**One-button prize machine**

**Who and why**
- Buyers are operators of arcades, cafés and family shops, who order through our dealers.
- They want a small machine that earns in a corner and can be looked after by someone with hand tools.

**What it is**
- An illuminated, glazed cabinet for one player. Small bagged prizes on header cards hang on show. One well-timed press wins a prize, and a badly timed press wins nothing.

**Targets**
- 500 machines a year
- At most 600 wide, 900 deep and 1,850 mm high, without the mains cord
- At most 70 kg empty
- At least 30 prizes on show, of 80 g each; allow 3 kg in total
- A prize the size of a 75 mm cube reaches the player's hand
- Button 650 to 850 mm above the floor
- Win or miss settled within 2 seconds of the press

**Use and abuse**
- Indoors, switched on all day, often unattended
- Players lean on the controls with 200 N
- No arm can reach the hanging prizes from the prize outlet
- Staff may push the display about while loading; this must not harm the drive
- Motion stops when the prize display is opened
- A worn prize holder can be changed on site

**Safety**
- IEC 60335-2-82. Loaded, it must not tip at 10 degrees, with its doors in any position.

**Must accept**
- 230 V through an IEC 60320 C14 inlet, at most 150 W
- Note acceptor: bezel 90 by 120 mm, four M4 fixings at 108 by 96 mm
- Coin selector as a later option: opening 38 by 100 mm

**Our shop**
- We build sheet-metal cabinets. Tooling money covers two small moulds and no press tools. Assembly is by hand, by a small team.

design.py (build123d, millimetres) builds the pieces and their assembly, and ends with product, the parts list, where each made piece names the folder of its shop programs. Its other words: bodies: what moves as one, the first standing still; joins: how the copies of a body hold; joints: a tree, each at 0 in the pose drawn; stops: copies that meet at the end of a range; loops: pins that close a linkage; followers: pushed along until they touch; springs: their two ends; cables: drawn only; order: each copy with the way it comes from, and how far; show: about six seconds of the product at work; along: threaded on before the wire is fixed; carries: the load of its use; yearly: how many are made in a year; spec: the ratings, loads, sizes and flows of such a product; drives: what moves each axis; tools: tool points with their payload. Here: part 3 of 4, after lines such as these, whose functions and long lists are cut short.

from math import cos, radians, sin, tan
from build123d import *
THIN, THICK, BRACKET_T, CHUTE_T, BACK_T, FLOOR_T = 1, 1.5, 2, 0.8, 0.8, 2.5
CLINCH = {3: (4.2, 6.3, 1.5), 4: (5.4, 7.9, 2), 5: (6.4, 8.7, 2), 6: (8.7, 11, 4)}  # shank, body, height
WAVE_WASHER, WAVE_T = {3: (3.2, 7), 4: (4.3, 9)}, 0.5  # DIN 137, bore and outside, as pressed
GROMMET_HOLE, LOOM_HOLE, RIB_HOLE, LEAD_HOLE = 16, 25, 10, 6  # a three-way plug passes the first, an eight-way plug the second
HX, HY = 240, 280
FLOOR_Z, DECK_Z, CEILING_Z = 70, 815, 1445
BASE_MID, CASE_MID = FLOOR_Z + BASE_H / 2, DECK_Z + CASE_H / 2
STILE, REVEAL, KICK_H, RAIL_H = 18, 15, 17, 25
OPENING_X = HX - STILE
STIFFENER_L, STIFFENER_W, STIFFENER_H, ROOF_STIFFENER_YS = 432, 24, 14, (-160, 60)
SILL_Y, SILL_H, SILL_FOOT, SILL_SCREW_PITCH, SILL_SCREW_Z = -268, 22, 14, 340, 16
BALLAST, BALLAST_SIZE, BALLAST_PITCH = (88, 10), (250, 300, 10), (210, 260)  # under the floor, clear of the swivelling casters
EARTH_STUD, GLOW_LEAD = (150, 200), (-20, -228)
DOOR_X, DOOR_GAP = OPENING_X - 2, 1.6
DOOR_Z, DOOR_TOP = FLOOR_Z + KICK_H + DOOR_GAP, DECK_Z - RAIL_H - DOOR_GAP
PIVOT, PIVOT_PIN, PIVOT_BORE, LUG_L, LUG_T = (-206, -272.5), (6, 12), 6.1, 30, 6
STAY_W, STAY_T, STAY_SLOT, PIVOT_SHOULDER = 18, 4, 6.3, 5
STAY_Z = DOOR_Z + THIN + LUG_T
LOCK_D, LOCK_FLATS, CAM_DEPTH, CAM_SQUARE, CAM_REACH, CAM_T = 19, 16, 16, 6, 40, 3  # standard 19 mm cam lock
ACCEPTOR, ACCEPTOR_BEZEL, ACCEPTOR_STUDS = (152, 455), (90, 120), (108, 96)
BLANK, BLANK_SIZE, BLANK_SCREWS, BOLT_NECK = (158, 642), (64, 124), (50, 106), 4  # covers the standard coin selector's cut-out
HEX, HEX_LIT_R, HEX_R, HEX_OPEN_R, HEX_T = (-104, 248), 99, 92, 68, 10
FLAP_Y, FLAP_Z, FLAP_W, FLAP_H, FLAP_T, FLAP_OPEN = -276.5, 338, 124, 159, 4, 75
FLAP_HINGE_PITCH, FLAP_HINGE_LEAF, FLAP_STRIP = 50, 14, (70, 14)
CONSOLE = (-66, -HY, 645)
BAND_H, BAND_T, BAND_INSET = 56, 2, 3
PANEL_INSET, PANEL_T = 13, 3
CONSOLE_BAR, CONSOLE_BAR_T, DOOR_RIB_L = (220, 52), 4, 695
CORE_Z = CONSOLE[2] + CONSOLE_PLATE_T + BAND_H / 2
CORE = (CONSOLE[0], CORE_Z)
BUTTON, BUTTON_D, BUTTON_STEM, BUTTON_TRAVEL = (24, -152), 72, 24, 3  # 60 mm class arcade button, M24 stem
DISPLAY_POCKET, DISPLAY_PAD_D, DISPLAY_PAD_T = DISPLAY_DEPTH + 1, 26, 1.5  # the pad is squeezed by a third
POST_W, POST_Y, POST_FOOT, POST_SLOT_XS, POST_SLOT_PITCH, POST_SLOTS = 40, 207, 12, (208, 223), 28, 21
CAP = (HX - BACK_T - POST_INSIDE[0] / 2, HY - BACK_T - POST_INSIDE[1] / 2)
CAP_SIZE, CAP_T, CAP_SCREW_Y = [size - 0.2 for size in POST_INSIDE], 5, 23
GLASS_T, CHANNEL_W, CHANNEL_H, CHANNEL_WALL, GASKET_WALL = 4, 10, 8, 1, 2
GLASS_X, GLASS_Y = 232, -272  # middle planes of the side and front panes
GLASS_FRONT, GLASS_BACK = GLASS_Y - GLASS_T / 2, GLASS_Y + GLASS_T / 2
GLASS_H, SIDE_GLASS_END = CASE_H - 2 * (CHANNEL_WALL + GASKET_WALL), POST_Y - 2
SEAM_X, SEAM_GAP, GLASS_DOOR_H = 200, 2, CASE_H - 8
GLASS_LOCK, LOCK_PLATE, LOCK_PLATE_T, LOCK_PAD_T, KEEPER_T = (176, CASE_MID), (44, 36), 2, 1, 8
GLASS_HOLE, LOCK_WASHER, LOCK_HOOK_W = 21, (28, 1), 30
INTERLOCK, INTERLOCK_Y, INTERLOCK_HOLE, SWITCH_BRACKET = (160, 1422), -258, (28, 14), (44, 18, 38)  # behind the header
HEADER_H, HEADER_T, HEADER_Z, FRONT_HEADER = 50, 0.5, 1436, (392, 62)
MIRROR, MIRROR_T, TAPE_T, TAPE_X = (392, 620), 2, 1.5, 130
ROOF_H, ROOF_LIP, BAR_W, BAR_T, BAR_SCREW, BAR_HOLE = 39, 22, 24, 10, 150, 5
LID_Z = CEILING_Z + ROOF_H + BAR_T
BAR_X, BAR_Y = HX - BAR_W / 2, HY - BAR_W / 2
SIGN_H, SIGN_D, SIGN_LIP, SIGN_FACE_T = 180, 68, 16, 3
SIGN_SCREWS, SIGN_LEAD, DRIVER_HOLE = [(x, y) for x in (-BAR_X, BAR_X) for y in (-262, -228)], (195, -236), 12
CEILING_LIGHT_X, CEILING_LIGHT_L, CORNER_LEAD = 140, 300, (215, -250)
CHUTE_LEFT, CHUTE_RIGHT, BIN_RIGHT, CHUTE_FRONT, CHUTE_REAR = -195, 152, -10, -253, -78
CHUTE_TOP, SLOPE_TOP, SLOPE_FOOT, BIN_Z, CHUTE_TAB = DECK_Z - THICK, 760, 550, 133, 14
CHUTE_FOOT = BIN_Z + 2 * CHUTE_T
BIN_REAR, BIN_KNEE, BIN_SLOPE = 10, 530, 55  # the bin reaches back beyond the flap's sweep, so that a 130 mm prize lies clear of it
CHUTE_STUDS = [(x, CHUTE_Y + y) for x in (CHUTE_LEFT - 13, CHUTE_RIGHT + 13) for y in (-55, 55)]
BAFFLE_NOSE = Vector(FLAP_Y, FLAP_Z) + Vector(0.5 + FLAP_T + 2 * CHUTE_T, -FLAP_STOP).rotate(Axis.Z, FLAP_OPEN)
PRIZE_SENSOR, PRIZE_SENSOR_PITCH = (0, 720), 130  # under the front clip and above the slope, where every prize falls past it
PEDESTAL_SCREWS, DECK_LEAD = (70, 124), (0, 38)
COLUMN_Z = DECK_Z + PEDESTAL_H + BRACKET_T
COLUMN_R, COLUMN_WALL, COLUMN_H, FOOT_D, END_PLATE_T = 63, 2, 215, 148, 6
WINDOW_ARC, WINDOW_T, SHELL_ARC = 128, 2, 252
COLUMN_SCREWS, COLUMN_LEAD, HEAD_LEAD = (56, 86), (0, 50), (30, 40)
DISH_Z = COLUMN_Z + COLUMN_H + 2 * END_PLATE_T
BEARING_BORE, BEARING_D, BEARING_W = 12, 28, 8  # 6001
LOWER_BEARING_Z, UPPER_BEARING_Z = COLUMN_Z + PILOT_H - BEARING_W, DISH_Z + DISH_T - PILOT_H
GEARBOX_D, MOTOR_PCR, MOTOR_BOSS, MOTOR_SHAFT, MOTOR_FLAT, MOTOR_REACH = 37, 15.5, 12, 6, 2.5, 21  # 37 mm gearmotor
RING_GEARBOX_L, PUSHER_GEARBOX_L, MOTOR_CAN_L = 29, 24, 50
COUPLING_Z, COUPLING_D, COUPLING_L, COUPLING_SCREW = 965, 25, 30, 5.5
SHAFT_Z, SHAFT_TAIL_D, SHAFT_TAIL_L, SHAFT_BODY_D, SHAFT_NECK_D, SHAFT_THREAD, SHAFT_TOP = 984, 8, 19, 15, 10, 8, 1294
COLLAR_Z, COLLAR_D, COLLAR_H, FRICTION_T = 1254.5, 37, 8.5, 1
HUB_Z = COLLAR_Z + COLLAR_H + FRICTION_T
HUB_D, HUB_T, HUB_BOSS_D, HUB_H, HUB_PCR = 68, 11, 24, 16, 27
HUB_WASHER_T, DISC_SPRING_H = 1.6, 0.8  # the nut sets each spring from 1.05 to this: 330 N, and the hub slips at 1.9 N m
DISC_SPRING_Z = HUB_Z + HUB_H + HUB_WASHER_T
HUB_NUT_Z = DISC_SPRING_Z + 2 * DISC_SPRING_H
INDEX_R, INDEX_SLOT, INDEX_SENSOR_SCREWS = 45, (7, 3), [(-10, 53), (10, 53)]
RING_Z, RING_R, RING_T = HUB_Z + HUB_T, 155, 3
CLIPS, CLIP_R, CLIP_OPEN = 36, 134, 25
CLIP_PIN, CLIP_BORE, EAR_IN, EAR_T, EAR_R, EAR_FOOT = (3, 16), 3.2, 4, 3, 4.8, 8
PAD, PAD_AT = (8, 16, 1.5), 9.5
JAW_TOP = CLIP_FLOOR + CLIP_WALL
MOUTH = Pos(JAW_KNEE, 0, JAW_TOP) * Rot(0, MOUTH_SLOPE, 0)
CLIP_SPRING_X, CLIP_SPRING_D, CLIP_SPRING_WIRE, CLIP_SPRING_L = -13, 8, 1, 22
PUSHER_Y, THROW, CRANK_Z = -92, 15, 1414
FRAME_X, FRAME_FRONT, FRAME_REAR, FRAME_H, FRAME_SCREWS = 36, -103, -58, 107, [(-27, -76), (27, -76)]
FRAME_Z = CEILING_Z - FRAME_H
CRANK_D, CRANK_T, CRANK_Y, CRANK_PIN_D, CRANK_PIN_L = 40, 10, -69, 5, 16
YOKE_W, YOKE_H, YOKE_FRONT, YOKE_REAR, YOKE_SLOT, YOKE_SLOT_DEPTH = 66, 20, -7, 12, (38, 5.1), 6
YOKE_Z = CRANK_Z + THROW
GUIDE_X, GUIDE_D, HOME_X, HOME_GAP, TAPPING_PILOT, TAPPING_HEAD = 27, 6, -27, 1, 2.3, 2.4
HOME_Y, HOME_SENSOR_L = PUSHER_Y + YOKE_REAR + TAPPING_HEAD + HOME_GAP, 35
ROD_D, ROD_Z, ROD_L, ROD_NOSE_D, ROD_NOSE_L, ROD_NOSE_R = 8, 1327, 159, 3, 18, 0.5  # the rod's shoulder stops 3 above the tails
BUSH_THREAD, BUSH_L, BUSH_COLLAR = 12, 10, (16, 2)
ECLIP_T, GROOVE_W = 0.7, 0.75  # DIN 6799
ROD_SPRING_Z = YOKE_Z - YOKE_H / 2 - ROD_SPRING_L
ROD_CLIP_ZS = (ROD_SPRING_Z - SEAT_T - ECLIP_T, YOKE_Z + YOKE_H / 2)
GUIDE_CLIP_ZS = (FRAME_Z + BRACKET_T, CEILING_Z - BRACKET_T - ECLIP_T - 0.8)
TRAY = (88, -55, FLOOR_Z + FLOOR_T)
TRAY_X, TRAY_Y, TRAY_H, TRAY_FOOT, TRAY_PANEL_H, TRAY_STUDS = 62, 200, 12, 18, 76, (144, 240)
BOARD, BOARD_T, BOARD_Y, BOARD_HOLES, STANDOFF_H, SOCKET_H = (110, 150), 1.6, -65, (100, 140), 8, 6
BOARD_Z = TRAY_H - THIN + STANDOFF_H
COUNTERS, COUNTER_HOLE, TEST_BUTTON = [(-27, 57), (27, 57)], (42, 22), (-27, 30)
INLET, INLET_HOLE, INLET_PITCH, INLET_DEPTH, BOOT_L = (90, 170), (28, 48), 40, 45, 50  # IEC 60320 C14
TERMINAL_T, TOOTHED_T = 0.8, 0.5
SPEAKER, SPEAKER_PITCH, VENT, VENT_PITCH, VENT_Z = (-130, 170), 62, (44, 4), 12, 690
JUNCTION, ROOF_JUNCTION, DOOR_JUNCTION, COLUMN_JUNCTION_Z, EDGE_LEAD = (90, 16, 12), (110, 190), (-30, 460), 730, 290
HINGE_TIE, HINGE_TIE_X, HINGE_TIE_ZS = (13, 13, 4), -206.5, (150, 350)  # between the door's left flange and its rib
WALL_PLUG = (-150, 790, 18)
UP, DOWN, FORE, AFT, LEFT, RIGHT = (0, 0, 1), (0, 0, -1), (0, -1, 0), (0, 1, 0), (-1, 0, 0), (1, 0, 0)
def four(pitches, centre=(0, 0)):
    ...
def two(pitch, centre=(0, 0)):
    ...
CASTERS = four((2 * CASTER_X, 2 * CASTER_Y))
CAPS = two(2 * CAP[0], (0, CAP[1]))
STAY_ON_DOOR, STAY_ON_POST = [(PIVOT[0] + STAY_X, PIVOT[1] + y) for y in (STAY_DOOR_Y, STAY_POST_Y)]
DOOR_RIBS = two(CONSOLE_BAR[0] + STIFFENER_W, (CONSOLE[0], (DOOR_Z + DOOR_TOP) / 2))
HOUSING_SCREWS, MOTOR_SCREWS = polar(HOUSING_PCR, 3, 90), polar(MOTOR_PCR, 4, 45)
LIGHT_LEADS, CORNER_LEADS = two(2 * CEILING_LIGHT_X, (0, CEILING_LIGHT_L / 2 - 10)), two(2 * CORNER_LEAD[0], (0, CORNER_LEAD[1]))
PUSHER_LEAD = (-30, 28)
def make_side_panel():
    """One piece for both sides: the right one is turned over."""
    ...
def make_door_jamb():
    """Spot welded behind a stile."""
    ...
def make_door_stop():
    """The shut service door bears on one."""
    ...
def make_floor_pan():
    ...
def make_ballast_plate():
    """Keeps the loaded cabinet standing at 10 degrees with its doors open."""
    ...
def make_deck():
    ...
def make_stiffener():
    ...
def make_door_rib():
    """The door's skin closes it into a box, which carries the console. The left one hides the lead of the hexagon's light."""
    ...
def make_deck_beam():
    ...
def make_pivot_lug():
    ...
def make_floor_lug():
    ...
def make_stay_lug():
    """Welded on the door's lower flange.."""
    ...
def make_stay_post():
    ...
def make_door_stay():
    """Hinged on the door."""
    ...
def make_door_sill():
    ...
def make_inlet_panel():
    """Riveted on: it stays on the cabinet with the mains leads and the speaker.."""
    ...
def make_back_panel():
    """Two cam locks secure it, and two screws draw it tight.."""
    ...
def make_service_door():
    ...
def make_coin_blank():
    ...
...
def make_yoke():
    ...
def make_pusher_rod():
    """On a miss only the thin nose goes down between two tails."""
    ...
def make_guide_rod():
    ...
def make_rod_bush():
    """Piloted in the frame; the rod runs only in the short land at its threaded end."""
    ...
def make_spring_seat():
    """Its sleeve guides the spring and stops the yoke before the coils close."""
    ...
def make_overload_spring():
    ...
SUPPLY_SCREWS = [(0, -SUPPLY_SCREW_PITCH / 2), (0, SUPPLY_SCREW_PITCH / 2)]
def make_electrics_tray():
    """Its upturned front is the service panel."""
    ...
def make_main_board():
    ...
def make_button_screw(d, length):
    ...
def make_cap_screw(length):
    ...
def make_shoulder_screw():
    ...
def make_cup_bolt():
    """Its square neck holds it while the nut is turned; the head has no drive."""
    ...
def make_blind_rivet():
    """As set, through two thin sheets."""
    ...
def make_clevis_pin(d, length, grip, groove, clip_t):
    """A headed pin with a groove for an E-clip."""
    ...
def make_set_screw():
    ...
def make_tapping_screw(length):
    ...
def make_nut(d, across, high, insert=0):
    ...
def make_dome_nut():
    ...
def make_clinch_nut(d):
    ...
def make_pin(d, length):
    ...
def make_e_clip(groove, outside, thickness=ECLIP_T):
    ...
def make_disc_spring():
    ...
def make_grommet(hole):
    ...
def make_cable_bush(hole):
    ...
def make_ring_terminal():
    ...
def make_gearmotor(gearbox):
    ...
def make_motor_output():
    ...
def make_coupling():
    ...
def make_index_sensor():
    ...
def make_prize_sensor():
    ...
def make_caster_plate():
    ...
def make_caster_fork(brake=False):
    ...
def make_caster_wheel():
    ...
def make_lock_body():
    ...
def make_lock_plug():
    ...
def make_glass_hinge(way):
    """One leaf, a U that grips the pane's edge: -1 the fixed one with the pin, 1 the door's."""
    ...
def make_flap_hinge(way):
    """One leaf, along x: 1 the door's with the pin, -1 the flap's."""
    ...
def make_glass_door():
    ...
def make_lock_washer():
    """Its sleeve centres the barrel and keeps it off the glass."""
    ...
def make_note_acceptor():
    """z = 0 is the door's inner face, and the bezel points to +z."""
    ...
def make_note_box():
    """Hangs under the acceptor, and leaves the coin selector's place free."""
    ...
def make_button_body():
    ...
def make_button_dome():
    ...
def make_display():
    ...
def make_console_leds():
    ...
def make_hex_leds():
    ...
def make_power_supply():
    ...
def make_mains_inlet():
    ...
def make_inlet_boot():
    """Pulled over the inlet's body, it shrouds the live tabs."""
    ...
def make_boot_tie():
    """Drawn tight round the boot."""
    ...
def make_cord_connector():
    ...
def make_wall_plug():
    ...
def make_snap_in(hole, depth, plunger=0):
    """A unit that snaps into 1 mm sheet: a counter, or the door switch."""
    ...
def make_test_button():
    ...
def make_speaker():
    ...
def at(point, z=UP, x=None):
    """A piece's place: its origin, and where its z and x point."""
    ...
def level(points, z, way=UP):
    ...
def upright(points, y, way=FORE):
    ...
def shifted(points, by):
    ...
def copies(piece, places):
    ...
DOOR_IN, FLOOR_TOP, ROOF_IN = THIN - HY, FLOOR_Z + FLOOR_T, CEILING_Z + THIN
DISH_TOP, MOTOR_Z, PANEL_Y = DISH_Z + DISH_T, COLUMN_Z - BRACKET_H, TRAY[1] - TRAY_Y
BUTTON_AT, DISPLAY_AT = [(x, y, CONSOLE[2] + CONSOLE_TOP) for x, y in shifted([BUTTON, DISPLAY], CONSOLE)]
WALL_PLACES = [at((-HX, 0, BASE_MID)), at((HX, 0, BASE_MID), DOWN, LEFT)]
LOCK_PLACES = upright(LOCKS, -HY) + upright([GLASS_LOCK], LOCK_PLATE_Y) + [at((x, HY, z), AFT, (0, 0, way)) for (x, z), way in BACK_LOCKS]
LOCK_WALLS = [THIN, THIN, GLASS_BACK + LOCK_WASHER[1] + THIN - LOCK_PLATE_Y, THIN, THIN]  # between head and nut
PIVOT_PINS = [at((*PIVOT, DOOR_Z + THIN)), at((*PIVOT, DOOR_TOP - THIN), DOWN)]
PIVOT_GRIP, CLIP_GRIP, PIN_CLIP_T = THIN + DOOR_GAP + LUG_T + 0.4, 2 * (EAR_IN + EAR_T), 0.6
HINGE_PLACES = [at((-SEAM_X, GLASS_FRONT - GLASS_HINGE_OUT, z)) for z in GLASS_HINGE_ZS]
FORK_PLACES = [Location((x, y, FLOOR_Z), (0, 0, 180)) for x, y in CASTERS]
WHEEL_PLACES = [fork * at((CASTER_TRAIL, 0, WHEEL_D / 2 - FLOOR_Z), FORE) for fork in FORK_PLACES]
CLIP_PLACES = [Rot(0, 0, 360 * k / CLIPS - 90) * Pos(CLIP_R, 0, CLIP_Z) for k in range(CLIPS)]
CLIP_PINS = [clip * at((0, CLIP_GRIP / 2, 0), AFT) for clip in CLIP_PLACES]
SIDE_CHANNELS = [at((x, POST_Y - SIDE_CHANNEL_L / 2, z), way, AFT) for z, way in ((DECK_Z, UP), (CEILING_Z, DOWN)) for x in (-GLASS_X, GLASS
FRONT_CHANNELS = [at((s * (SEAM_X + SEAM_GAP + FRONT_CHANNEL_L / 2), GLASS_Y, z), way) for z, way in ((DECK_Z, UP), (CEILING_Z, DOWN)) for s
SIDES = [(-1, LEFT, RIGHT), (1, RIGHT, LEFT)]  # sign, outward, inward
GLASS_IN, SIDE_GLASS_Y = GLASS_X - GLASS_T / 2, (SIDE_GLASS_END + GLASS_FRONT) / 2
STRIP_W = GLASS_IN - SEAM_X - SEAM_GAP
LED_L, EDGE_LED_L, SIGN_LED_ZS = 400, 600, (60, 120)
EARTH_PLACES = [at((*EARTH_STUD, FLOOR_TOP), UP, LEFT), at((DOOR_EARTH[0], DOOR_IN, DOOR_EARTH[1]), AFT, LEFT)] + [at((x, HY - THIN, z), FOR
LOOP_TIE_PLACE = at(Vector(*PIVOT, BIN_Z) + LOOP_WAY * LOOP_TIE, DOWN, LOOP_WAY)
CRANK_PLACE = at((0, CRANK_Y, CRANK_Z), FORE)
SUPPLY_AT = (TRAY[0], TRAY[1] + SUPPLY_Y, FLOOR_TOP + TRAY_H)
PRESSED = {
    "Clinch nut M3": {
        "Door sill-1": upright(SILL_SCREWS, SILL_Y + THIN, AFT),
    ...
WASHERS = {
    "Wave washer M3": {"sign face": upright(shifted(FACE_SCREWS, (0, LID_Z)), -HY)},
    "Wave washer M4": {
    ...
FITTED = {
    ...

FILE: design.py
    "Nut M4": {
        "tray": level(four(TRAY_STUDS, TRAY), FLOOR_TOP + THIN),
        **{use: [place * Pos(0, 0, TERMINAL_T + TOOTHED_T)] for use, place in zip(("earth", "door earth", "back earth", "inlet earth"), EARTH_PLACES)},
        "chute": level(CHUTE_STUDS, CHUTE_TOP - CHUTE_T, DOWN),
        "acceptor": upright(four(ACCEPTOR_STUDS, ACCEPTOR), DOOR_IN + 3, AFT),
        "blank": upright(four(BLANK_SCREWS, BLANK), DOOR_IN, AFT),
        "speaker": upright(four((SPEAKER_PITCH, SPEAKER_PITCH), SPEAKER), HY - THIN - 1.5),
    },
    "Grommet": {
        "deck": level([DECK_LEAD], CHUTE_TOP),
        "roof": level(CORNER_LEADS + [PUSHER_LEAD], ROOF_IN, DOWN),
        "sign": level([SIGN_LEAD], LID_Z + THICK, DOWN),
    },
}
HARDWARE = PRESSED | WASHERS | FITTED


def placed(kind):
    return [place for places in HARDWARE[kind].values() for place in places]


if __name__ == "__main__":
    assembly = Compound(children=[
        at((0, 0, FLOOR_Z)) * make_floor_pan(),  # Floor pan-1
        at((*BALLAST, FLOOR_Z - BALLAST_SIZE[2])) * make_ballast_plate(),  # Ballast plate-1
        *copies(make_side_panel(), WALL_PLACES),  # Side panel
        *copies(make_door_jamb(), WALL_PLACES),  # Door jamb
        *copies(make_door_stop(), [at((OPENING_X + 2 * THIN, REVEAL + THIN - HY, BASE_MID)), at((0, HY - THIN - THICK, DECK_Z - RAIL_H), RIGHT, DOWN)]),  # Door stop
        at((0, 0, DECK_Z)) * make_deck(),  # Deck-1
        *copies(make_deck_beam(), level([(0, s * PEDESTAL_SCREWS[1] / 2) for s in (-1, 1)], CHUTE_TOP, DOWN)),  # Deck beam
        *copies(make_stiffener(), level([(0, y) for y in ROOF_STIFFENER_YS], ROOF_IN)),  # Stiffener
        at((*PIVOT, DOOR_TOP + DOOR_GAP)) * make_pivot_lug(),  # Pivot lug-1
        at((*PIVOT, DOOR_Z - DOOR_GAP - LUG_T)) * make_floor_lug(),  # Floor lug-1
        *copies(make_clevis_pin(*PIVOT_PIN, PIVOT_GRIP, 4, ECLIP_T), PIVOT_PINS),  # Pivot pin
        *copies(make_e_clip(4, 9), [pin * Pos(0, 0, -PIVOT_GRIP - ECLIP_T) for pin in PIVOT_PINS]),  # Pivot clip
        at((*STAY_ON_DOOR, STAY_Z - LUG_T)) * make_stay_lug(),  # Stay lug-1
        at((*STAY_ON_POST, FLOOR_TOP)) * make_stay_post(),  # Stay post-1
        at((*STAY_ON_DOOR, STAY_Z)) * make_door_stay(),  # Door stay-1
        at((0, SILL_Y, DECK_Z)) * make_door_sill(),  # Door sill-1
        at((0, HY, BASE_MID)) * make_back_panel(),  # Back panel-1
        at((0, HY, BASE_MID)) * make_inlet_panel(),  # Inlet panel-1
        *copies(make_caster_plate(), level(CASTERS, FLOOR_Z)),  # Caster plate
        *copies(make_caster_fork(True), FORK_PLACES[::2]),  # Braked caster fork
        *copies(make_caster_fork(), FORK_PLACES[1::2]),  # Caster fork
        *copies(make_caster_wheel(), WHEEL_PLACES),  # Caster wheel
        at((0, -HY, DOOR_Z)) * make_service_door(),  # Service door-1
        *copies(make_door_rib(), [at((x, DOOR_IN + STIFFENER_H, z), FORE, UP) for x, z in DOOR_RIBS]),  # Door rib
        *copies(make_grommet(RIB_HOLE), upright(DOOR_RIBS[:1], DOOR_IN + STIFFENER_H)),  # Rib grommet
        *copies(make_console_bar(), upright([CORE], DOOR_IN, AFT) + upright([CORE], -HY)),  # Console bar
        *copies(washer(6.4, 12, DOOR_GAP), [at((*PIVOT, DOOR_Z - DOOR_GAP))]),  # Pivot washer
        at((BLANK[0], -HY, BLANK[1]), FORE) * make_coin_blank(),  # Coin blank-1
        *copies(make_lock_body(), LOCK_PLACES),  # Lock body
        *copies(make_lock_plug(), LOCK_PLACES),  # Lock plug
        *copies(make_nut(LOCK_D, 22, 3), [lock * at((0, 0, -wall), DOWN) for lock, wall in zip(LOCK_PLACES, LOCK_WALLS)]),  # Lock nut
        *copies(make_lock_cam(), [lock * Pos(0, 0, -CAM_DEPTH - CAM_T) for lock in LOCK_PLACES]),  # Lock cam
        at((ACCEPTOR[0], DOOR_IN, ACCEPTOR[1]), FORE) * make_note_acceptor(),  # Note acceptor-1
        at((ACCEPTOR[0], DOOR_IN, ACCEPTOR[1]), FORE) * make_note_box(),  # Note box-1
        at((HEX[0], -HY, HEX[1]), FORE) * make_hex_diffuser(),  # Hex diffuser-1
        at((HEX[0], -HY - 1, HEX[1]), FORE) * make_hex_leds(),  # Hex LED strip-1
        at((HEX[0], -HY - HEX_T, HEX[1]), FORE) * make_hex_bezel(),  # Hex bezel-1
        at((HEX[0], FLAP_Y, FLAP_Z)) * make_flap_hinge(1),  # Flap hinge fixed leaf-1
        at((HEX[0], FLAP_Y, FLAP_Z)) * make_flap_hinge(-1),  # Flap hinge moving leaf-1
        at((HEX[0], FLAP_Y + 0.5, FLAP_Z), AFT, LEFT) * make_prize_flap(),  # Prize flap-1
        at((HEX[0], FLAP_Y + 0.5 + FLAP_T, FLAP_Z - FLAP_HINGE_LEAF), AFT) * make_flap_strip(),  # Flap strip-1
        *copies(make_pin(10, 3).mirror(Plane.XY), upright(two(90, (HEX[0], HEX[1] - 66)), DOOR_IN)),  # Flap bumper
        at((0, 0, CHUTE_FOOT)) * make_chute_front(),  # Chute front-1
        at((0, 0, CHUTE_FOOT)) * make_chute_back(),  # Chute back-1
        at((0, 0, CHUTE_FOOT)) * make_chute_side(),  # Chute side-1
        at((0, 0, CHUTE_FOOT)) * make_chute_slide(),  # Chute slide-1
        at((0, 0, BIN_Z)) * make_bin_floor(),  # Bin floor-1
        Location((0, BAFFLE_NOSE.X, BAFFLE_NOSE.Y), (-BIN_SLOPE, 0, 0)) * make_baffle(),  # Baffle-1
        at((PRIZE_SENSOR[0], CHUTE_REAR + CHUTE_T, PRIZE_SENSOR[1]), AFT) * make_prize_sensor(),  # Prize sensor-1
        at((0, 0, DECK_Z)) * make_chute_fence(),  # Chute fence-1
        *copies(make_console_arm(), [at((*CONSOLE[:2], CORE_Z), DOWN, LEFT), at((*CONSOLE[:2], CORE_Z))]),  # Console arm
        at((*CONSOLE[:2], CORE_Z)) * make_console_leds(),  # Console LED strip-1
        at(CONSOLE) * make_console_base(),  # Console base-1
        at((*CONSOLE[:2], CORE_Z - BAND_H / 2)) * make_console_band(),  # Console band-1
        at((*CONSOLE[:2], CORE_Z + BAND_H / 2)) * make_console_rim(),  # Console rim-1
        at((*CONSOLE[:2], BUTTON_AT[2] - PANEL_T)) * make_console_panel(),  # Console panel-1
        at(BUTTON_AT) * make_button_body(),  # Button body-1
        at(BUTTON_AT) * make_button_dome(),  # Button dome-1
        at((*BUTTON_AT[:2], CORE_Z + BAND_H / 2), DOWN) * make_nut(BUTTON_STEM, 30, 6),  # Button nut-1
        at((*DISPLAY_AT[:2], DISPLAY_AT[2] - PANEL_T)) * make_display(),  # Credit display-1
        at((*DISPLAY_AT[:2], DISPLAY_AT[2] - PANEL_T - DISPLAY_POCKET)) * make_display_pad(),  # Display pad-1
        at((0, HY, CASE_MID)) * make_upper_back(),  # Upper back-1
        *copies(make_rear_post(), [at((0, POST_Y, CASE_MID), DOWN, LEFT), at((0, POST_Y, CASE_MID))]),  # Rear post
        *copies(make_post_cap(), level(CAPS, DECK_Z) + level(CAPS, CEILING_Z - CAP_T)),  # Post cap
        *copies(slab(25, MIRROR[1] - 20, TAPE_T), upright(two(2 * TAPE_X, (0, CASE_MID)), HY - BACK_T)),  # Mirror tape

        at((0, HY - BACK_T - TAPE_T, CASE_MID), FORE) * slab(*MIRROR, MIRROR_T),  # Mirror-1
        *copies(make_side_channel(), SIDE_CHANNELS),  # Side channel
        *copies(make_front_channel(), FRONT_CHANNELS),  # Front channel
        *copies(make_side_gasket(), [place * Pos(0, 0, CHANNEL_WALL) for place in SIDE_CHANNELS]),  # Side gasket
        *copies(make_front_gasket(), [place * Pos(0, 0, CHANNEL_WALL) for place in FRONT_CHANNELS]),  # Front gasket
        *copies(slab(SIDE_GLASS_END - GLASS_FRONT, GLASS_H, GLASS_T), [at((s * GLASS_IN, SIDE_GLASS_Y, CASE_MID), out) for s, out, _ in SIDES]),  # Side pane
        *copies(slab(STRIP_W, GLASS_H, GLASS_T), upright(two(2 * GLASS_IN - STRIP_W, (0, CASE_MID)), GLASS_BACK)),  # Corner pane
        at((0, GLASS_BACK, CASE_MID), FORE) * make_glass_door(),  # Glass door-1
        *copies(make_glass_hinge(-1), HINGE_PLACES),  # Glass hinge fixed leaf
        *copies(make_glass_hinge(1), HINGE_PLACES),  # Glass hinge moving leaf
        at((GLASS_LOCK[0], GLASS_FRONT, CASE_MID), FORE) * make_lock_pad(),  # Lock pad-1
        at((GLASS_LOCK[0], GLASS_FRONT - LOCK_PAD_T, CASE_MID), FORE) * make_lock_plate(),  # Lock plate-1
        at((GLASS_LOCK[0], GLASS_BACK, CASE_MID), AFT) * make_lock_washer(),  # Lock washer-1
        at((GLASS_LOCK[0], GLASS_BACK + LOCK_WASHER[1], CASE_MID), AFT) * make_lock_hook(),  # Lock hook-1
        at((SEAM_X + SEAM_GAP + 10, GLASS_BACK, CASE_MID), AFT) * make_lock_keeper(),  # Lock keeper-1
        *copies(make_side_header(), [at((s * (GLASS_IN + GLASS_T), SIDE_GLASS_Y, HEADER_Z - HEADER_H / 2), out) for s, out, _ in SIDES]),  # Side header
        at((0, GLASS_FRONT, HEADER_Z - FRONT_HEADER[1] / 2), FORE) * make_front_header(),  # Front header-1
        *copies(slab(GLASS_T, EDGE_LED_L, 2), upright(two(2 * GLASS_X, (0, CASE_MID)), POST_Y) + [at((s * GLASS_IN, GLASS_BACK + 5, CASE_MID), inward) for s, _, inward in SIDES]),  # Edge LED strip
        at((0, 0, CEILING_Z)) * make_roof(),  # Roof-1
        at((INTERLOCK[0], INTERLOCK_Y, CEILING_Z)) * make_switch_bracket(),  # Switch bracket-1
        *copies(make_cross_light_bar(), [at((0, -BAR_Y, LID_Z - BAR_T)), at((0, BAR_Y, LID_Z - BAR_T))]),  # Cross light bar
        at((0, -BAR_Y, FLOOR_Z - BAR_T)) * make_floor_light_bar(),  # Floor light bar-1
        *copies(make_side_light_bar(), [at((x, 0, LID_Z - BAR_T), UP, AFT) for x in (-BAR_X, BAR_X)]),  # Side light bar
        *copies(slab(LED_L, 8, 2), [at((0, BAR_W - HY, LID_Z - BAR_T / 2), AFT), at((0, HY - BAR_W, LID_Z - BAR_T / 2), FORE), at((0, BAR_W - HY, FLOOR_Z - BAR_T / 2), AFT)] + [at((s * (HX - BAR_W), 0, LID_Z - BAR_T / 2), inward) for s, _, inward in SIDES]),  # Pink LED strip
        *copies(slab(LED_L, 8, 2), upright([(0, LID_Z + z) for z in SIGN_LED_ZS], SIGN_D - HY - THICK)),  # Sign LED strip
        *copies(slab(16, CEILING_LIGHT_L, 8), level(two(2 * CEILING_LIGHT_X), CEILING_Z, DOWN)),  # Ceiling light
        at((0, 0, LID_Z)) * make_roof_lid(),  # Roof lid-1
        at((0, 0, LID_Z)) * make_sign_box(),  # Sign box-1
        at((0, SIGN_FACE_T - HY, LID_Z), FORE) * make_sign_face(),  # Sign face-1
        *copies(make_pedestal_half(), [at((0, 0, DECK_Z)), at((0, 0, DECK_Z), UP, LEFT)]),  # Pedestal half
        at((0, 0, COLUMN_Z - BRACKET_T)) * make_pedestal_top(),  # Pedestal top-1
        at((0, 0, COLUMN_Z)) * make_column_foot(),  # Column foot-1
        Location((0, 0, COLUMN_Z + END_PLATE_T), (0, 0, 90 - SHELL_ARC / 2)) * make_column_shell(),  # Column shell-1
        Location((0, 0, COLUMN_Z + END_PLATE_T), (0, 0, -90 - WINDOW_ARC / 2)) * make_column_window(),  # Column window-1
        at((0, 0, DISH_Z - END_PLATE_T)) * make_column_head(),  # Column head-1
        at((0, 0, COLUMN_Z + END_PLATE_T)) * washer(66, 80, 3),  # Column LED ring-1
        at((0, 0, DISH_Z)) * make_dish(),  # Dish-1
        at((0, 0, DISH_TOP)) * make_dish_rim(),  # Dish rim-1
        *copies(make_bearing_housing(), [at((0, 0, COLUMN_Z)), at((0, 0, DISH_TOP), DOWN, LEFT)]),  # Bearing housing
        *copies(washer(17.3, BEARING_D, BEARING_W), [at((0, 0, LOWER_BEARING_Z)), at((0, 0, UPPER_BEARING_Z))]),  # Bearing outer ring
        *copies(washer(BEARING_BORE, 17.1, BEARING_W), [at((0, 0, LOWER_BEARING_Z)), at((0, 0, UPPER_BEARING_Z))]),  # Bearing inner ring
        at((0, 0, SHAFT_Z)) * make_ring_shaft(),  # Ring shaft-1
        at((0, 0, MOTOR_Z)) * make_motor_bracket(),  # Motor bracket-1
        at((0, 0, MOTOR_Z)) * make_gearmotor(RING_GEARBOX_L),  # Ring motor-1
        at((0, 0, MOTOR_Z)) * make_motor_output(),  # Ring motor output-1
        at((0, 0, COUPLING_Z)) * make_coupling(),  # Jaw coupling-1
        at((0, 0, COLLAR_Z)) * make_drive_collar(),  # Drive collar-1
        at((0, 0, HUB_Z - FRICTION_T)) * make_friction_washer(),  # Friction washer-1
        at((0, 0, HUB_Z)) * make_ring_hub(),  # Ring hub-1
        at((0, 0, HUB_Z + HUB_H)) * washer(8.4, 16, HUB_WASHER_T),  # Hub washer-1
        *copies(make_disc_spring(), [at((0, 0, DISC_SPRING_Z)), at((0, 0, HUB_NUT_Z), DOWN)]),  # Disc spring
        at((0, 0, HUB_NUT_Z)) * make_nut(SHAFT_THREAD, 13, 6.8, 2.4),  # Hub nut-1
        at((0, 0, HUB_Z - THIN)) * make_index_disc(),  # Index disc-1
        at((0, INDEX_SENSOR_SCREWS[0][1], DISH_TOP)) * make_index_sensor(),  # Index sensor-1
        at((0, 0, RING_Z)) * make_clip_ring(),  # Clip ring-1
        *copies(make_clip_jaw(), CLIP_PLACES),  # Clip jaw
        *copies(make_clip_lever(), CLIP_PLACES),  # Clip lever
        *copies(make_clevis_pin(*CLIP_PIN, CLIP_GRIP, 2.3, PIN_CLIP_T), CLIP_PINS),  # Clip pin
        *copies(make_e_clip(2.3, 6, PIN_CLIP_T), [pin * Pos(0, 0, -CLIP_GRIP - PIN_CLIP_T) for pin in CLIP_PINS]),  # Pin clip
        *copies(make_clip_spring(), [clip * Pos(CLIP_SPRING_X, 0, JAW_TOP) for clip in CLIP_PLACES]),  # Clip spring
        *copies(make_clip_pad(), [clip * MOUTH * Pos(PAD_AT, 0, z) for z in (0, PAD[2]) for clip in CLIP_PLACES]),  # Clip pad
        at((0, 0, FRAME_Z)) * make_pusher_frame(),  # Pusher frame-1
        at((0, 0, CEILING_Z)) * make_pusher_cover(),  # Pusher cover-1
        at((0, FRAME_REAR, CRANK_Z), FORE) * make_gearmotor(PUSHER_GEARBOX_L),  # Pusher motor-1
        at((0, FRAME_REAR, CRANK_Z), FORE) * make_motor_output(),  # Pusher motor output-1
        CRANK_PLACE * make_crank(),  # Crank-1
        at((0, CRANK_Y, YOKE_Z), FORE) * make_pin(CRANK_PIN_D, CRANK_PIN_L),  # Crank pin-1
        at((0, PUSHER_Y, YOKE_Z)) * make_yoke(),  # Yoke-1
        at((HOME_X, PUSHER_Y + YOKE_REAR, YOKE_Z), AFT) * make_tapping_screw(13),  # Home screw-1
        at((HOME_X, HOME_Y, YOKE_Z), AFT) * make_pin(8, HOME_SENSOR_L),  # Home sensor-1
        *copies(make_nut(8, 13, 4), [at((HOME_X, FRAME_REAR - BRACKET_T, YOKE_Z), FORE), at((HOME_X, FRAME_REAR, YOKE_Z), AFT)]),  # Sensor nut
        at((0, PUSHER_Y, ROD_Z)) * make_pusher_rod(),  # Pusher rod-1
        at((0, PUSHER_Y, ROD_SPRING_Z)) * make_spring_seat(),  # Spring seat-1
        at((0, PUSHER_Y, ROD_SPRING_Z)) * make_overload_spring(),  # Overload spring-1
        *copies(make_e_clip(6, 12), [at((0, PUSHER_Y, z)) for z in ROD_CLIP_ZS]),  # Rod clip
        at((GUIDE_X, PUSHER_Y, FRAME_Z)) * make_guide_rod(),  # Guide rod-1
        *copies(make_e_clip(4, 9), [at((GUIDE_X, PUSHER_Y, z)) for z in GUIDE_CLIP_ZS]),  # Guide clip
        *copies(make_rod_bush(), [at((0, PUSHER_Y, FRAME_Z)), at((0, PUSHER_Y, CEILING_Z - BRACKET_T))]),  # Rod bush
        *copies(make_nut(BUSH_THREAD, 18, 6), [at((0, PUSHER_Y, FRAME_Z + BRACKET_T)), at((0, PUSHER_Y, CEILING_Z))]),  # Bush nut
        at(TRAY) * make_electrics_tray(),  # Electrics tray-1
        at((TRAY[0], TRAY[1] + BOARD_Y, FLOOR_TOP + BOARD_Z)) * make_main_board(),  # Main board-1
        at(SUPPLY_AT) * make_power_supply(),  # Power supply-1
        *copies(make_snap_in(COUNTER_HOLE, 45), upright(shifted(COUNTERS, TRAY[::2]), PANEL_Y)),  # Counter
        at((INTERLOCK[0], INTERLOCK_Y, INTERLOCK[1]), FORE) * make_snap_in(INTERLOCK_HOLE, 30, INTERLOCK_Y - GLASS_BACK),  # Door switch-1
        at((TRAY[0] + TEST_BUTTON[0], PANEL_Y, FLOOR_TOP + TEST_BUTTON[1]), FORE) * make_test_button(),  # Test button-1
        at((INLET[0], HY, INLET[1]), AFT, LEFT) * make_mains_inlet(),  # Mains inlet-1
        at((INLET[0], HY, INLET[1]), AFT, LEFT) * make_inlet_boot(),  # Inlet boot-1
        at((INLET[0], HY, INLET[1]), AFT, LEFT) * make_boot_tie(),  # Boot tie-1
        at((INLET[0], HY - 13, INLET[1] - 12), AFT) * make_cord_connector(),  # Cord connector-1
        at(WALL_PLUG, RIGHT) * make_wall_plug(),  # Wall plug-1
        at((SPEAKER[0], HY - THIN, SPEAKER[1]), FORE) * make_speaker(),  # Speaker-1
        *copies(make_ring_terminal(), EARTH_PLACES),  # Earth terminal
        *copies(washer(4.3, 8, TOOTHED_T), [place * Pos(0, 0, TERMINAL_T) for place in EARTH_PLACES]),  # Toothed washer
        *copies(slab(*JUNCTION), [at((*ROOF_JUNCTION, ROOF_IN)), at((DOOR_JUNCTION[0], DOOR_IN, DOOR_JUNCTION[1]), AFT, UP), at((HX - THIN, DECK_LEAD[1], COLUMN_JUNCTION_Z), LEFT)]),  # Junction block
        *copies(slab(20, 20, 4.5), [at((HX - THIN, y, z), LEFT) for y in (DECK_LEAD[1], 150) for z in (350, 650)] + upright([(-120, DOOR_JUNCTION[1])], DOOR_IN, AFT) + [LOOP_TIE_PLACE]),  # Tie mount
        *copies(slab(*HINGE_TIE), upright([(HINGE_TIE_X, z) for z in HINGE_TIE_ZS], DOOR_IN, AFT)),  # Hinge tie mount
        *copies(make_grommet(GROMMET_HOLE), placed("Grommet")),  # Grommet
        *copies(make_cable_bush(GROMMET_HOLE), [at((*COLUMN_LEAD, COLUMN_Z + END_PLATE_T)), at((*HEAD_LEAD, DISH_TOP)), *upright([CORE], DOOR_IN + CONSOLE_BAR_T, AFT), at((*GLOW_LEAD, FLOOR_Z), DOWN)]),  # Cable bush
        *copies(make_cable_bush(LOOM_HOLE), level([CAP], CHUTE_TOP, DOWN) + level(CAPS, ROOF_IN)),  # Loom bush
        *copies(make_clinch_nut(3), placed("Clinch nut M3")),  # Clinch nut M3
        *copies(make_clinch_nut(4), placed("Clinch nut M4")),  # Clinch nut M4
        *copies(make_clinch_nut(5), placed("Clinch nut M5")),  # Clinch nut M5
        *copies(make_clinch_nut(6), placed("Clinch nut M6")),  # Clinch nut M6
        *copies(make_pin(3, 8), placed("Stud M3x8")),  # Stud M3x8
        *copies(make_pin(3, 15), placed("Stud M3x15")),  # Stud M3x15
        *copies(make_pin(4, 10), placed("Stud M4x10")),  # Stud M4x10
        *copies(washer(3, CLINCH[3][0], STANDOFF_H), placed("Standoff")),  # Standoff
        *copies(washer(*WAVE_WASHER[3], WAVE_T), placed("Wave washer M3")),  # Wave washer M3
        *copies(washer(*WAVE_WASHER[4], WAVE_T), placed("Wave washer M4")),  # Wave washer M4
        *copies(make_button_screw(3, 4), placed("Screw M3x4")),  # Screw M3x4
        *copies(make_button_screw(3, 6), placed("Screw M3x6")),  # Screw M3x6
        *copies(make_button_screw(3, 8), placed("Screw M3x8")),  # Screw M3x8
        *copies(make_button_screw(3, 10), placed("Screw M3x10")),  # Screw M3x10
        *copies(make_button_screw(3, 12), placed("Screw M3x12")),  # Screw M3x12
        *copies(make_cup_bolt(), placed("Blank bolt")),  # Blank bolt
        *copies(make_blind_rivet(), placed("Blind rivet")),  # Blind rivet
        *copies(make_button_screw(4, 8), placed("Cam screw")),  # Cam screw
        *copies(make_button_screw(4, 8), placed("Screw M4x8")),  # Screw M4x8
        *copies(make_button_screw(4, 12), placed("Screw M4x12")),  # Screw M4x12
        *copies(make_button_screw(4, 16), placed("Screw M4x16")),  # Screw M4x16
        *copies(make_button_screw(4, 20), placed("Screw M4x20")),  # Screw M4x20
        *copies(make_button_screw(5, 10), placed("Screw M5x10")),  # Screw M5x10
        *copies(make_button_screw(5, 12), placed("Screw M5x12")),  # Screw M5x12
        *copies(make_button_screw(6, 10), placed("Screw M6x10")),  # Screw M6x10
        *copies(make_button_screw(6, 20), placed("Screw M6x20")),  # Screw M6x20
        *copies(make_cap_screw(16), placed("Housing screw")),  # Housing screw
        *copies(make_set_screw(), placed("Set screw")),  # Set screw
        *copies(make_tapping_screw(9.5), placed("Clip screw")),  # Clip screw
        *copies(make_tapping_screw(6.5), placed("Sensor screw")),  # Sensor screw
        *copies(make_shoulder_screw(), placed("Pivot screw")),  # Pivot screw
        *copies(make_nut(3, 5.5, 2.4), placed("Nut M3")),  # Nut M3
        *copies(make_dome_nut(), placed("Dome nut")),  # Dome nut
        *copies(make_nut(3, 5.5, 2.4, 1.6), placed("Flap nut")),  # Flap nut
        *copies(make_nut(4, 7, 3.2), placed("Nut M4")),  # Nut M4
    ])


# ---------------------------------------------------------------- product


def each(name, count, first=1):
    return [f"{name}-{k}" for k in range(first, first + count)]


def named(kind, *uses):
    """The copies of a kind of hardware that serve those uses."""
    serves = [use for use, places in HARDWARE[kind].items() for _ in places]
    return [f"{kind}-{k}" for k, use in enumerate(serves, 1) if use in uses]


def pressed_into(*sheets):
    return [name for kind in PRESSED for name in named(kind, *sheets)]


def way_of(place, way=UP):
    return [round(v, 6) for v in (place * Pos(way)).position - place.position]


def point_of(place, point=(0, 0, 0)):
    return [round(v, 4) for v in (place * Pos(point)).position]


def put(names, way=None, travel=60):
    return {"put": [names] if isinstance(names, str) else names} | ({"from": list(way), "travel": travel} if way else {})


def lead_in(names, *moves):
    return put(names) | {"path": [list(move) for move in moves]}


def fit(kind, use, travel=20, entry=None):
    """Steps that bring hardware in along its own axis. In a box, entry gives a point in its middle and the move out from there."""
    ways, moves = {}, []
    for name, place in zip(named(kind, use), HARDWARE[kind][use]):
        way = way_of(place, DOWN if kind.startswith(("Stud", "Standoff", "Grommet")) else UP)
        if entry:
            moves.append(lead_in(name, Vector(way) * travel, Vector(entry[0]) - place.position - Vector(way) * travel, entry[1]))
        else:
            ways.setdefault(tuple(way), []).append(name)
    return moves + [put(names, way, travel) for way, names in ways.items()]


def clinched(sheet, entry=None):
    return [put(sheet)] + [move for kind in PRESSED if sheet in PRESSED[kind] for move in fit(kind, sheet, entry=entry)]


def group(name, *steps):
    return {"group": name, "steps": list(steps)}


def made(material, finish, *names, **more):
    return {name: {"folder": name.lower().replace(" ", "_"), "material": material, "finish": finish} | more for name in names}


def bought(what, finish, grams=None, **more):
    return {"bought": what, "finish": finish} | ({"grams": grams} if grams else {}) | more


def thread(male, d, pitch, start, end):
    return {"male": male, "d": d, "pitch": pitch, "from": list(start), "to": list(end)}


def joined(how, host, *names):
    return [[name, host, how] for name in names]


def paired(how, firsts, seconds):
    return [[a, b, how] for a, b in zip(firsts, seconds)]


def hinge(name, on, point, axis, **more):
    return {"name": name, "type": "hinge", "on": on, "moves": name, "at": list(point), "axis": list(axis)} | more


def slide(name, on, point, axis, travel, **more):
    return hinge(name, on, point, axis, type="slide", range=[0, travel], **more)


def stop(joint, value, *pair):
    return {"joint": joint, "at": value, "between": list(pair)}


STEEL, WHITE, PINK = "steel DC01", "#eceaf4 paint", "#ff48d0 plastic"
CASTER = "swivel castor, 50 mm nylon wheel, 40 kg, plate 60 x 60 (front pair with brake)"
CAM_LOCK = "tubular cam lock 19 mm, quarter turn"
PLAY_BUTTON = "arcade dome push button 60 mm with microswitch and LED lamp 12 V 0.3 W"
RING_MOTOR = "DC gear motor 37 mm 24 V 6 W, 500:1, 6 rpm, 1.5 N m"
PUSHER_MOTOR = "DC gear motor 37 mm 24 V 12 W, 50:1, 60 rpm, 0.8 N m"
NOTE_ACCEPTOR = "note acceptor 12 V 10 W, pulse output, with note box"
MOTOR_THREADS = [thread(False, 3, 0.5, (*p, 0), (*p, -6)) for p in MOTOR_SCREWS]
CLIP_NUMBERS = range(1, CLIPS + 1)
LOCKS_ON = {"upper lock": "service door", "lower lock": "service door", "glass lock": "glass door", "upper back lock": "frame", "lower back lock": "frame"}
FORKS = ["Braked caster fork-1", "Caster fork-1", "Braked caster fork-2", "Caster fork-2"]
OUT_AT_BACK, INTO_SIGN = (0, 560, 0), ((0, SIGN_D / 2 - HY, LID_Z + SIGN_H / 2), (0, -80, 0))

PIECES = (
    made(STEEL, WHITE, "Floor pan", "Side panel", "Door jamb", "Door stop", "Door rib", "Deck", "Stiffener", "Door sill", "Back panel", "Inlet panel", "Service door", "Coin blank", "Hex bezel", "Upper back", "Rear post", "Roof")
    | made(STEEL, WHITE, "Chute front", "Chute back", "Chute side", "Chute slide", "Bin floor", "Baffle", "Console arm", "Pedestal half", "Pedestal top", "Pusher cover", "Switch bracket")
    | made("mild steel S235", WHITE, "Pivot lug", "Floor lug", "Stay lug", "Stay post", "Post cap", "Deck beam", "Console bar", "Side channel", "Front channel", "Ballast plate")
    | made(STEEL, "zinc steel", "Lock cam", "Motor bracket", "Pusher frame", "Index disc", "Flap strip")
    | made("mild steel S235", "zinc steel", "Door stay")
    | made("galvanised steel DX51D", "galvanised steel", "Electrics tray")
    | made("stainless steel 304", "stainless steel", "Lock plate", "Lock hook")
    | made("aluminium 5052-H32", WHITE, "Column foot", "Column shell", "Column head", "Dish", "Dish rim", "Clip ring", "Roof lid", "Sign box")
    | made("aluminium 6061-T6", "aluminium", "Bearing housing", "Ring hub")
    | made("stainless steel 303", "stainless steel", "Ring shaft", "Guide rod", "Pusher rod")
    | made("free-cutting steel 11SMnPb30", "blackened steel", "Drive collar", "Crank")
    | made("acetal (POM)", "white plastic", "Yoke", "Rod bush", "Spring seat")
    | made("ABS", "white plastic", "Clip jaw", "Clip lever")
    | made("spring steel", "spring steel", "Clip spring", "Overload spring")
    | made("rubber EPDM", "light grey rubber", "Lock pad", "Side gasket", "Front gasket")
    | made("cork", "cork", "Friction washer")
    | made("acrylic", PINK, "Floor light bar", "Cross light bar", "Side light bar", "Console base", "Console rim", "Chute fence", "Sign face")
    | made("acrylic", "#10b4e6 plastic", "Console band")
    | made("acrylic", "#1478c8 plastic", "Console panel")
    | made("acrylic", "#10f0f0 plastic", "Hex diffuser")
    | made("acrylic", "#4020f0 plastic", "Column window")
    | made("acrylic", "clear", "Lock keeper")
    | made("PC", "clear", "Prize flap")
    | made("PET", "#1496b4 plastic", "Side header", "Front header")
    | made("FR4", "green", "Main board")
    | made("foam", "black rubber", "Display pad")
    | {
        "Caster plate": bought(CASTER, "zinc steel", 80),
        "Caster fork": bought(CASTER, "zinc steel", 70),
        "Braked caster fork": bought(CASTER, "zinc steel", 90),
        "Caster wheel": bought(CASTER, "#20204a plastic", 40),
        "Lock body": bought(CAM_LOCK, "chrome", 28, threads=[thread(True, LOCK_D, 1, (0, 0, 0), (0, 0, -14))]),
        "Lock plug": bought(CAM_LOCK, "chrome", 14, threads=[thread(False, 4, 0.7, (0, 0, 0.2 - CAM_DEPTH - CAM_T), (0, 0, -9))]),
        "Lock nut": bought("cam lock nut M19 x 1", "zinc steel", 4, threads=[thread(False, LOCK_D, 1, (0, 0, 0), (0, 0, 3))]),
        "Lock washer": bought("nylon shoulder washer 19 x 28 x 1 for a 21 hole", "white plastic", material="PA6"),
        "Note acceptor": bought(NOTE_ACCEPTOR, "#28205a plastic", 600),
        "Note box": bought(NOTE_ACCEPTOR, "black plastic", 200),
        "Flap hinge fixed leaf": bought("stainless butt hinge 70 x 40", "stainless steel", 16),
        "Flap hinge moving leaf": bought("stainless butt hinge 70 x 40", "stainless steel", 12),
        "Glass hinge fixed leaf": bought("glass-to-glass clamp hinge for 4 to 6 mm glass, with rubber liners", "chrome", 45),
        "Glass hinge moving leaf": bought("glass-to-glass clamp hinge for 4 to 6 mm glass, with rubber liners", "chrome", 45),
        "Side pane": bought("toughened glass pane 4 mm, edges polished", "clear", material="glass"),
        "Corner pane": bought("toughened glass strip 4 mm, edges polished", "clear", material="glass"),
        "Glass door": bought("toughened glass door 4 mm, drilled, edges polished", "clear", material="glass"),
        "Mirror": bought("mirror acrylic sheet 2 mm", "chrome", material="acrylic"),
        "Mirror tape": bought("double-sided foam mirror tape 25 x 1.5", "white plastic", 4, material="foam"),
        "Button body": bought(PLAY_BUTTON, "#20d0f0 plastic", 40, threads=[thread(True, BUTTON_STEM, 2, (0, 0, 0), (0, 0, -24))]),
        "Button dome": bought(PLAY_BUTTON, "#2848f8 plastic", 15),
        "Button nut": bought("plastic ring nut M24 x 2", "black plastic", 3, threads=[thread(False, BUTTON_STEM, 2, (0, 0, 0), (0, 0, 6))]),
        "Credit display": bought("LED display module, two digits, 5 V 0.3 W", "#3c14dc plastic", 15),
        "Hex LED strip": bought("LED strip cyan 5 x 540, 24 V 2.6 W", "#10f0f0 plastic", 10),
        "Console LED strip": bought("LED strip white 8 x 540, 24 V 2.6 W", "white plastic", 10),
        "Edge LED strip": bought("LED strip cyan 4 x 600, 24 V 2.9 W", "#10f0e0 plastic", 8),
        "Pink LED strip": bought("LED strip pink 8 x 400, 24 V 1.9 W", PINK, 7),
        "Sign LED strip": bought("LED strip white 8 x 400, 24 V 3.8 W", "white plastic", 7),
        "Ceiling light": bought("LED light bar 300 in aluminium profile, 24 V 4 W", "white plastic", 45),
        "Column LED ring": bought("LED ring blue 80, 24 V 3 W", "white plastic", 10),
        "Ring motor": bought(RING_MOTOR, "zinc steel", 290, threads=MOTOR_THREADS),
        "Ring motor output": bought(RING_MOTOR, "steel", 16),
        "Pusher motor": bought(PUSHER_MOTOR, "zinc steel", 270, threads=MOTOR_THREADS),
        "Pusher motor output": bought(PUSHER_MOTOR, "steel", 16),
        "Jaw coupling": bought("jaw coupling D25 L30, bores 6 and 8, 5 N m", "aluminium", 32, threads=[thread(False, 4, 0.7, (0, -COUPLING_D / 2, z), (0, -d / 2, z)) for d, z in ((MOTOR_SHAFT, COUPLING_SCREW), (SHAFT_TAIL_D, COUPLING_L - COUPLING_SCREW))]),
        "Index sensor": bought("slotted optical sensor, 5 mm gap, 5 V 0.1 W", "black plastic", 5),
        "Home sensor": bought("inductive proximity sensor M8 x 35, 2 mm range, 5 V 0.05 W", "chrome", 12, threads=[thread(True, 8, 1, (0, 0, 0), (0, 0, 33))]),
        "Prize sensor": bought("reflective infrared prize sensor bar, 38 kHz, 12 V 0.5 W", "black plastic", 45),
        "Power supply": bought("enclosed power supply 230 V to 24 V 6.5 A 150 W, with terminal cover", "aluminium", 480, threads=[thread(False, 3, 0.5, (*p, 0), (*p, 6)) for p in SUPPLY_SCREWS]),
        "Counter": bought("snap-in impulse counter, six digits, 12 V 1.5 W", "black plastic", 45),
        "Door switch": bought("snap-in door interlock switch 250 V 10 A", "black plastic", 15),
        "Test button": bought("snap-in push button switch 12 mm", "red plastic", 4),
        "Mains inlet": bought("IEC C14 mains inlet 250 V with switch, filter and 5 x 20 fuse T2A", "black plastic", 80),
        "Inlet boot": bought("insulating rubber boot, 50 long", "black rubber", 14, material="rubber"),
        "Boot tie": bought("nylon cable tie 4.8 x 200, as a boot clamp", "black plastic", 1, material="PA6"),
        "Cord connector": bought("IEC C13 connector of the mains cord", "black plastic", 25),
        "Wall plug": bought("CEE 7/7 mains plug 250 V", "black plastic", 40),
        "Speaker": bought("loudspeaker 78 mm, 8 ohm 3 W", "black plastic", 140),
        "Earth terminal": bought("crimp ring terminal M4", "tin", 1, material="copper"),
        "Junction block": bought("keyed plug-in distribution connector block, 14 ways, 3 A", "white plastic", 18),
        "Tie mount": bought("self-adhesive cable tie mount 20 x 20 with tie", "white plastic", 1),
        "Hinge tie mount": bought("self-adhesive cable tie mount 13 x 13 with tie", "white plastic", 0.5),
        "Grommet": bought("rubber grommet for a 16 hole", "black rubber", 1, material="rubber"),
        "Rib grommet": bought("rubber grommet for a 10 hole", "black rubber", 0.5, material="rubber"),
        "Cable bush": bought("flanged rubber cable bush for a 16 hole", "black rubber", 1, material="rubber"),
        "Loom bush": bought("flanged rubber cable bush for a 25 hole", "black rubber", 2, material="rubber"),
        "Clip pad": bought("self-adhesive EPDM strip 8 x 1.5, cut 16 long", "light grey rubber", material="rubber EPDM"),
        "Clip pin": bought("grooved clevis pin 3 x 16", "zinc steel", 1),
        "Pivot pin": bought("grooved clevis pin 6 x 12", "zinc steel", 3.6),
        "Blank bolt": bought("cup head square neck bolt M4 x 10", "zinc steel", 1.6, threads=[thread(True, 4, 0.7, (0, 0, -2), (0, 0, -10))]),
        "Blind rivet": bought("steel blind rivet 4 x 6", "zinc steel", 0.7, set=True),
        "Disc spring": bought("disc spring DIN 2093 B16, 16 x 8.2 x 0.6", "blackened steel", 0.7, material="spring steel"),
        "Toothed washer": bought("toothed lock washer DIN 6797 A4.3", "zinc steel", 0.1),
        "Pivot screw": bought("shoulder screw 6 x 5, M5", "steel", 4, threads=[thread(True, 5, 0.8, (0, 0, -PIVOT_SHOULDER), (0, 0, -PIVOT_SHOULDER - LUG_T))]),
    }
    | {name: {"bought": what} for name, what in {
        "Bearing outer ring": "BEARING 6001", "Bearing inner ring": "BEARING 6001", "Pivot washer": "NYLON M6", "Flap bumper": "FOOT 10x3",
        "Hub washer": "ISO7089 M8", "Hub nut": "ISO7040 M8", "Crank pin": "ISO2338 5x16",
        "Home screw": "TAPPING 2.9x13", "Sensor nut": "ISO4035 M8x1", "Bush nut": "ISO4035 M12x1", "Rod clip": "DIN6799 6", "Guide clip": "DIN6799 4",
        "Pivot clip": "DIN6799 4", "Pin clip": "DIN6799 2.3", "Dome nut": "DIN1587 M3", "Flap nut": "ISO10511 M3",
        "Standoff": "STANDOFF M3x8", "Cam screw": "ISO7380 M4x8", "Housing screw": "ISO4762 M4x16", "Set screw": "ISO4026 M4x8", "Clip screw": "TAPPING 2.9x9.5", "Sensor screw": "TAPPING 2.9x6.5",
    }.items()}
    | {kind: {"bought": kind.replace(word, standard)} for word, standard in (("Clinch nut ", "CLINCH "), ("Stud ", "STUD "), ("Screw ", "ISO7380 "), ("Nut ", "ISO4032 ")) for kind in HARDWARE if kind.startswith(word)}
    | {kind: bought(kind.replace("Wave washer", "DIN137"), "blackened steel") for kind in WASHERS}
)
# Screws that clamp only thin sheet, or acrylic, are bought with a polyamide patch on the thread; unlike a liquid, it doesn't craze acrylic
for kind in ("Cam screw", "Screw M3x4", "Screw M3x6", "Screw M3x8", "Screw M4x8", "Screw M4x12", "Screw M4x16", "Screw M4x20", "Screw M5x10", "Screw M6x10", "Screw M6x20"):
    PIECES[kind]["bought"] += " with nylon locking patch DIN 267-28"

BODIES = {
    "frame": ["Floor pan-1"],
    "ring": ["Ring shaft-1", "Ring motor output-1", "Jaw coupling-1", "Drive collar-1", "Friction washer-1", "Hub washer-1", *each("Disc spring", 2), "Hub nut-1", *each("Bearing inner ring", 2), *named("Set screw", "motor side", "shaft side", "collar")],
    "slip hub": ["Ring hub-1", "Index disc-1", "Clip ring-1", *named("Screw M3x6", "index disc"), *named("Screw M4x12", "ring"), *[name for kind in ("Clip jaw", "Clip pin", "Pin clip", "Clip spring", "Clip pad", "Clip screw") for name in each(kind, CLIPS)]],
    "crank": ["Crank-1", "Crank pin-1", "Pusher motor output-1", *named("Set screw", "crank")],
    "pusher": ["Yoke-1", "Home screw-1"],
    "overload": ["Pusher rod-1", "Spring seat-1", "Overload spring-1", *each("Rod clip", 2)],
    "service door": [
        "Service door-1", "Coin blank-1", "Note acceptor-1", "Note box-1", "Hex diffuser-1", "Hex LED strip-1", "Hex bezel-1", "Flap hinge fixed leaf-1", "Earth terminal-2", "Toothed washer-2", "Junction block-2", "Tie mount-5", *each("Hinge tie mount", 2), "Stay lug-1", "Rib grommet-1",
        *each("Door rib", 2), *each("Console bar", 2), *each("Console arm", 2), "Console LED strip-1", "Console base-1", "Console band-1", "Console rim-1", "Console panel-1", "Button body-1", "Button nut-1", "Credit display-1", "Display pad-1",
        *each("Lock body", 2), *each("Lock nut", 2), *each("Flap bumper", 2), *pressed_into("Service door-1", "Hex bezel-1", "Console bar-2", *each("Console arm", 2)), "Cable bush-3", *named("Pivot screw", "stay"),
        *named("Blank bolt", "blank"), *named("Screw M4x20", "console base", "console top"), *named("Wave washer M4", "console base", "console top"), *named("Dome nut", "bezel"), *named("Nut M3", "flap hinge"), *named("Nut M4", "door earth", "acceptor", "blank"), *named("Screw M5x12", "console"),
    ],
    "stay": ["Door stay-1"],
    "flap": ["Prize flap-1", "Flap strip-1", "Flap hinge moving leaf-1", *named("Screw M3x12", "flap"), *named("Flap nut", "flap")],
    "button": ["Button dome-1"],
    "glass door": ["Glass door-1", "Front header-1", "Lock pad-1", "Lock plate-1", "Lock washer-1", "Lock hook-1", "Lock body-3", "Lock nut-3", *each("Glass hinge moving leaf", 2)],
    **{name: [f"Lock plug-{k}", f"Lock cam-{k}", f"Cam screw-{k}"] for k, name in enumerate(LOCKS_ON, 1)},
    **{f"swivel {k}": [fork] for k, fork in enumerate(FORKS, 1)},
    **{f"wheel {k}": [wheel] for k, wheel in enumerate(each("Caster wheel", 4), 1)},
    **{f"clip {k}": [f"Clip lever-{k}", f"Clip pad-{CLIPS + k}"] for k in CLIP_NUMBERS},
}

JOINS = [
    *[[name, sheet, "press"] for kind, sheets in PRESSED.items() for sheet in sheets for name in named(kind, sheet)],
    # Laps are spot welded; edges, lugs, caps and channels are TIG stitched
    *paired("weld", each("Door jamb", 2), each("Side panel", 2)), ["Door stop-1", "Door jamb-2", "weld"],
    *joined("weld", "Floor pan-1", "Side panel-1", "Side panel-2", "Floor lug-1", "Stay post-1"),
    *joined("weld", "Deck-1", "Side panel-1", "Side panel-2", "Pivot lug-1", "Door stop-2", "Door sill-1", *each("Deck beam", 2), *each("Side channel", 2), *each("Front channel", 2)),
    *joined("weld", "Roof-1", "Switch bracket-1", *each("Stiffener", 2), *each("Side channel", 2, 3), *each("Front channel", 2, 3)),
    *joined("weld", "Service door-1", "Console bar-1", "Stay lug-1", *each("Door rib", 2)),
    *joined("weld", "Console bar-1", *each("Door rib", 2)),
    *joined("weld", "Console bar-2", *each("Console arm", 2)),
    *joined("weld", "Upper back-1", *each("Rear post", 2), *each("Post cap", 4)),
    *paired("weld", each("Post cap", 4), each("Rear post", 2) * 2),
    *joined("weld", "Chute side-1", "Chute front-1", "Chute back-1", "Bin floor-1", "Baffle-1"),
    *joined("weld", "Chute slide-1", "Chute front-1", "Chute back-1", "Bin floor-1", "Baffle-1"),
    ["Chute back-1", "Bin floor-1", "weld"],
    *joined("weld", "Pedestal top-1", *each("Pedestal half", 2)),
    *joined("weld", "Pedestal half-1", "Pedestal half-2"),
    *joined("weld", "Column shell-1", "Column foot-1", "Column head-1"),
    ["Dish rim-1", "Dish-1", "weld"],
    # Glazing silicone in the channels, UV cement at the corners, tape behind mirror, window, films, pads, blocks and lights
    *paired("glue", each("Side gasket", 4) + each("Front gasket", 4), each("Side channel", 4) + each("Front channel", 4)),
    *paired("glue", each("Side gasket", 4) + each("Front gasket", 4), each("Side pane", 2) * 2 + each("Corner pane", 2) * 2),
    *paired("glue", each("Corner pane", 2) + each("Side header", 2) + each("Edge LED strip", 2, 3), each("Side pane", 2) * 3),
    *paired("glue", each("Edge LED strip", 2), each("Rear post", 2)),
    *paired("glue", each("Pink LED strip", 5), each("Cross light bar", 2) + ["Floor light bar-1"] + each("Side light bar", 2)),
    *joined("glue", "Upper back-1", *each("Mirror tape", 2)),
    *joined("glue", "Mirror-1", *each("Mirror tape", 2)),
    *joined("glue", "Console LED strip-1", *each("Console arm", 2)),
    *joined("glue", "Sign box-1", *each("Sign LED strip", 2)),
    *joined("glue", "Roof-1", "Junction block-1", *each("Ceiling light", 2)),
    *joined("glue", "Side panel-2", "Junction block-3", *each("Tie mount", 4)),
    *joined("glue", "Service door-1", "Junction block-2", "Tie mount-5", *each("Hinge tie mount", 2), *each("Flap bumper", 2)),
    ["Tie mount-6", "Bin floor-1", "glue"],
    ["Front header-1", "Glass door-1", "glue"], ["Lock keeper-1", "Corner pane-2", "glue"], ["Column window-1", "Column shell-1", "glue"], ["Column LED ring-1", "Column foot-1", "glue"],
    ["Hex LED strip-1", "Hex diffuser-1", "glue"], ["Console band-1", "Console base-1", "glue"], ["Display pad-1", "Console rim-1", "glue"],
    ["Friction washer-1", "Drive collar-1", "glue"],
    *paired("glue", each("Clip pad", 2 * CLIPS), each("Clip jaw", CLIPS) + each("Clip lever", CLIPS)),
    *paired("press", each("Cable bush", 4) + each("Loom bush", 3), ["Column foot-1", "Column head-1", "Console bar-1", "Floor pan-1", *each("Post cap", 3, 2)]),
    *paired("press", each("Bearing outer ring", 2), each("Bearing housing", 2)),
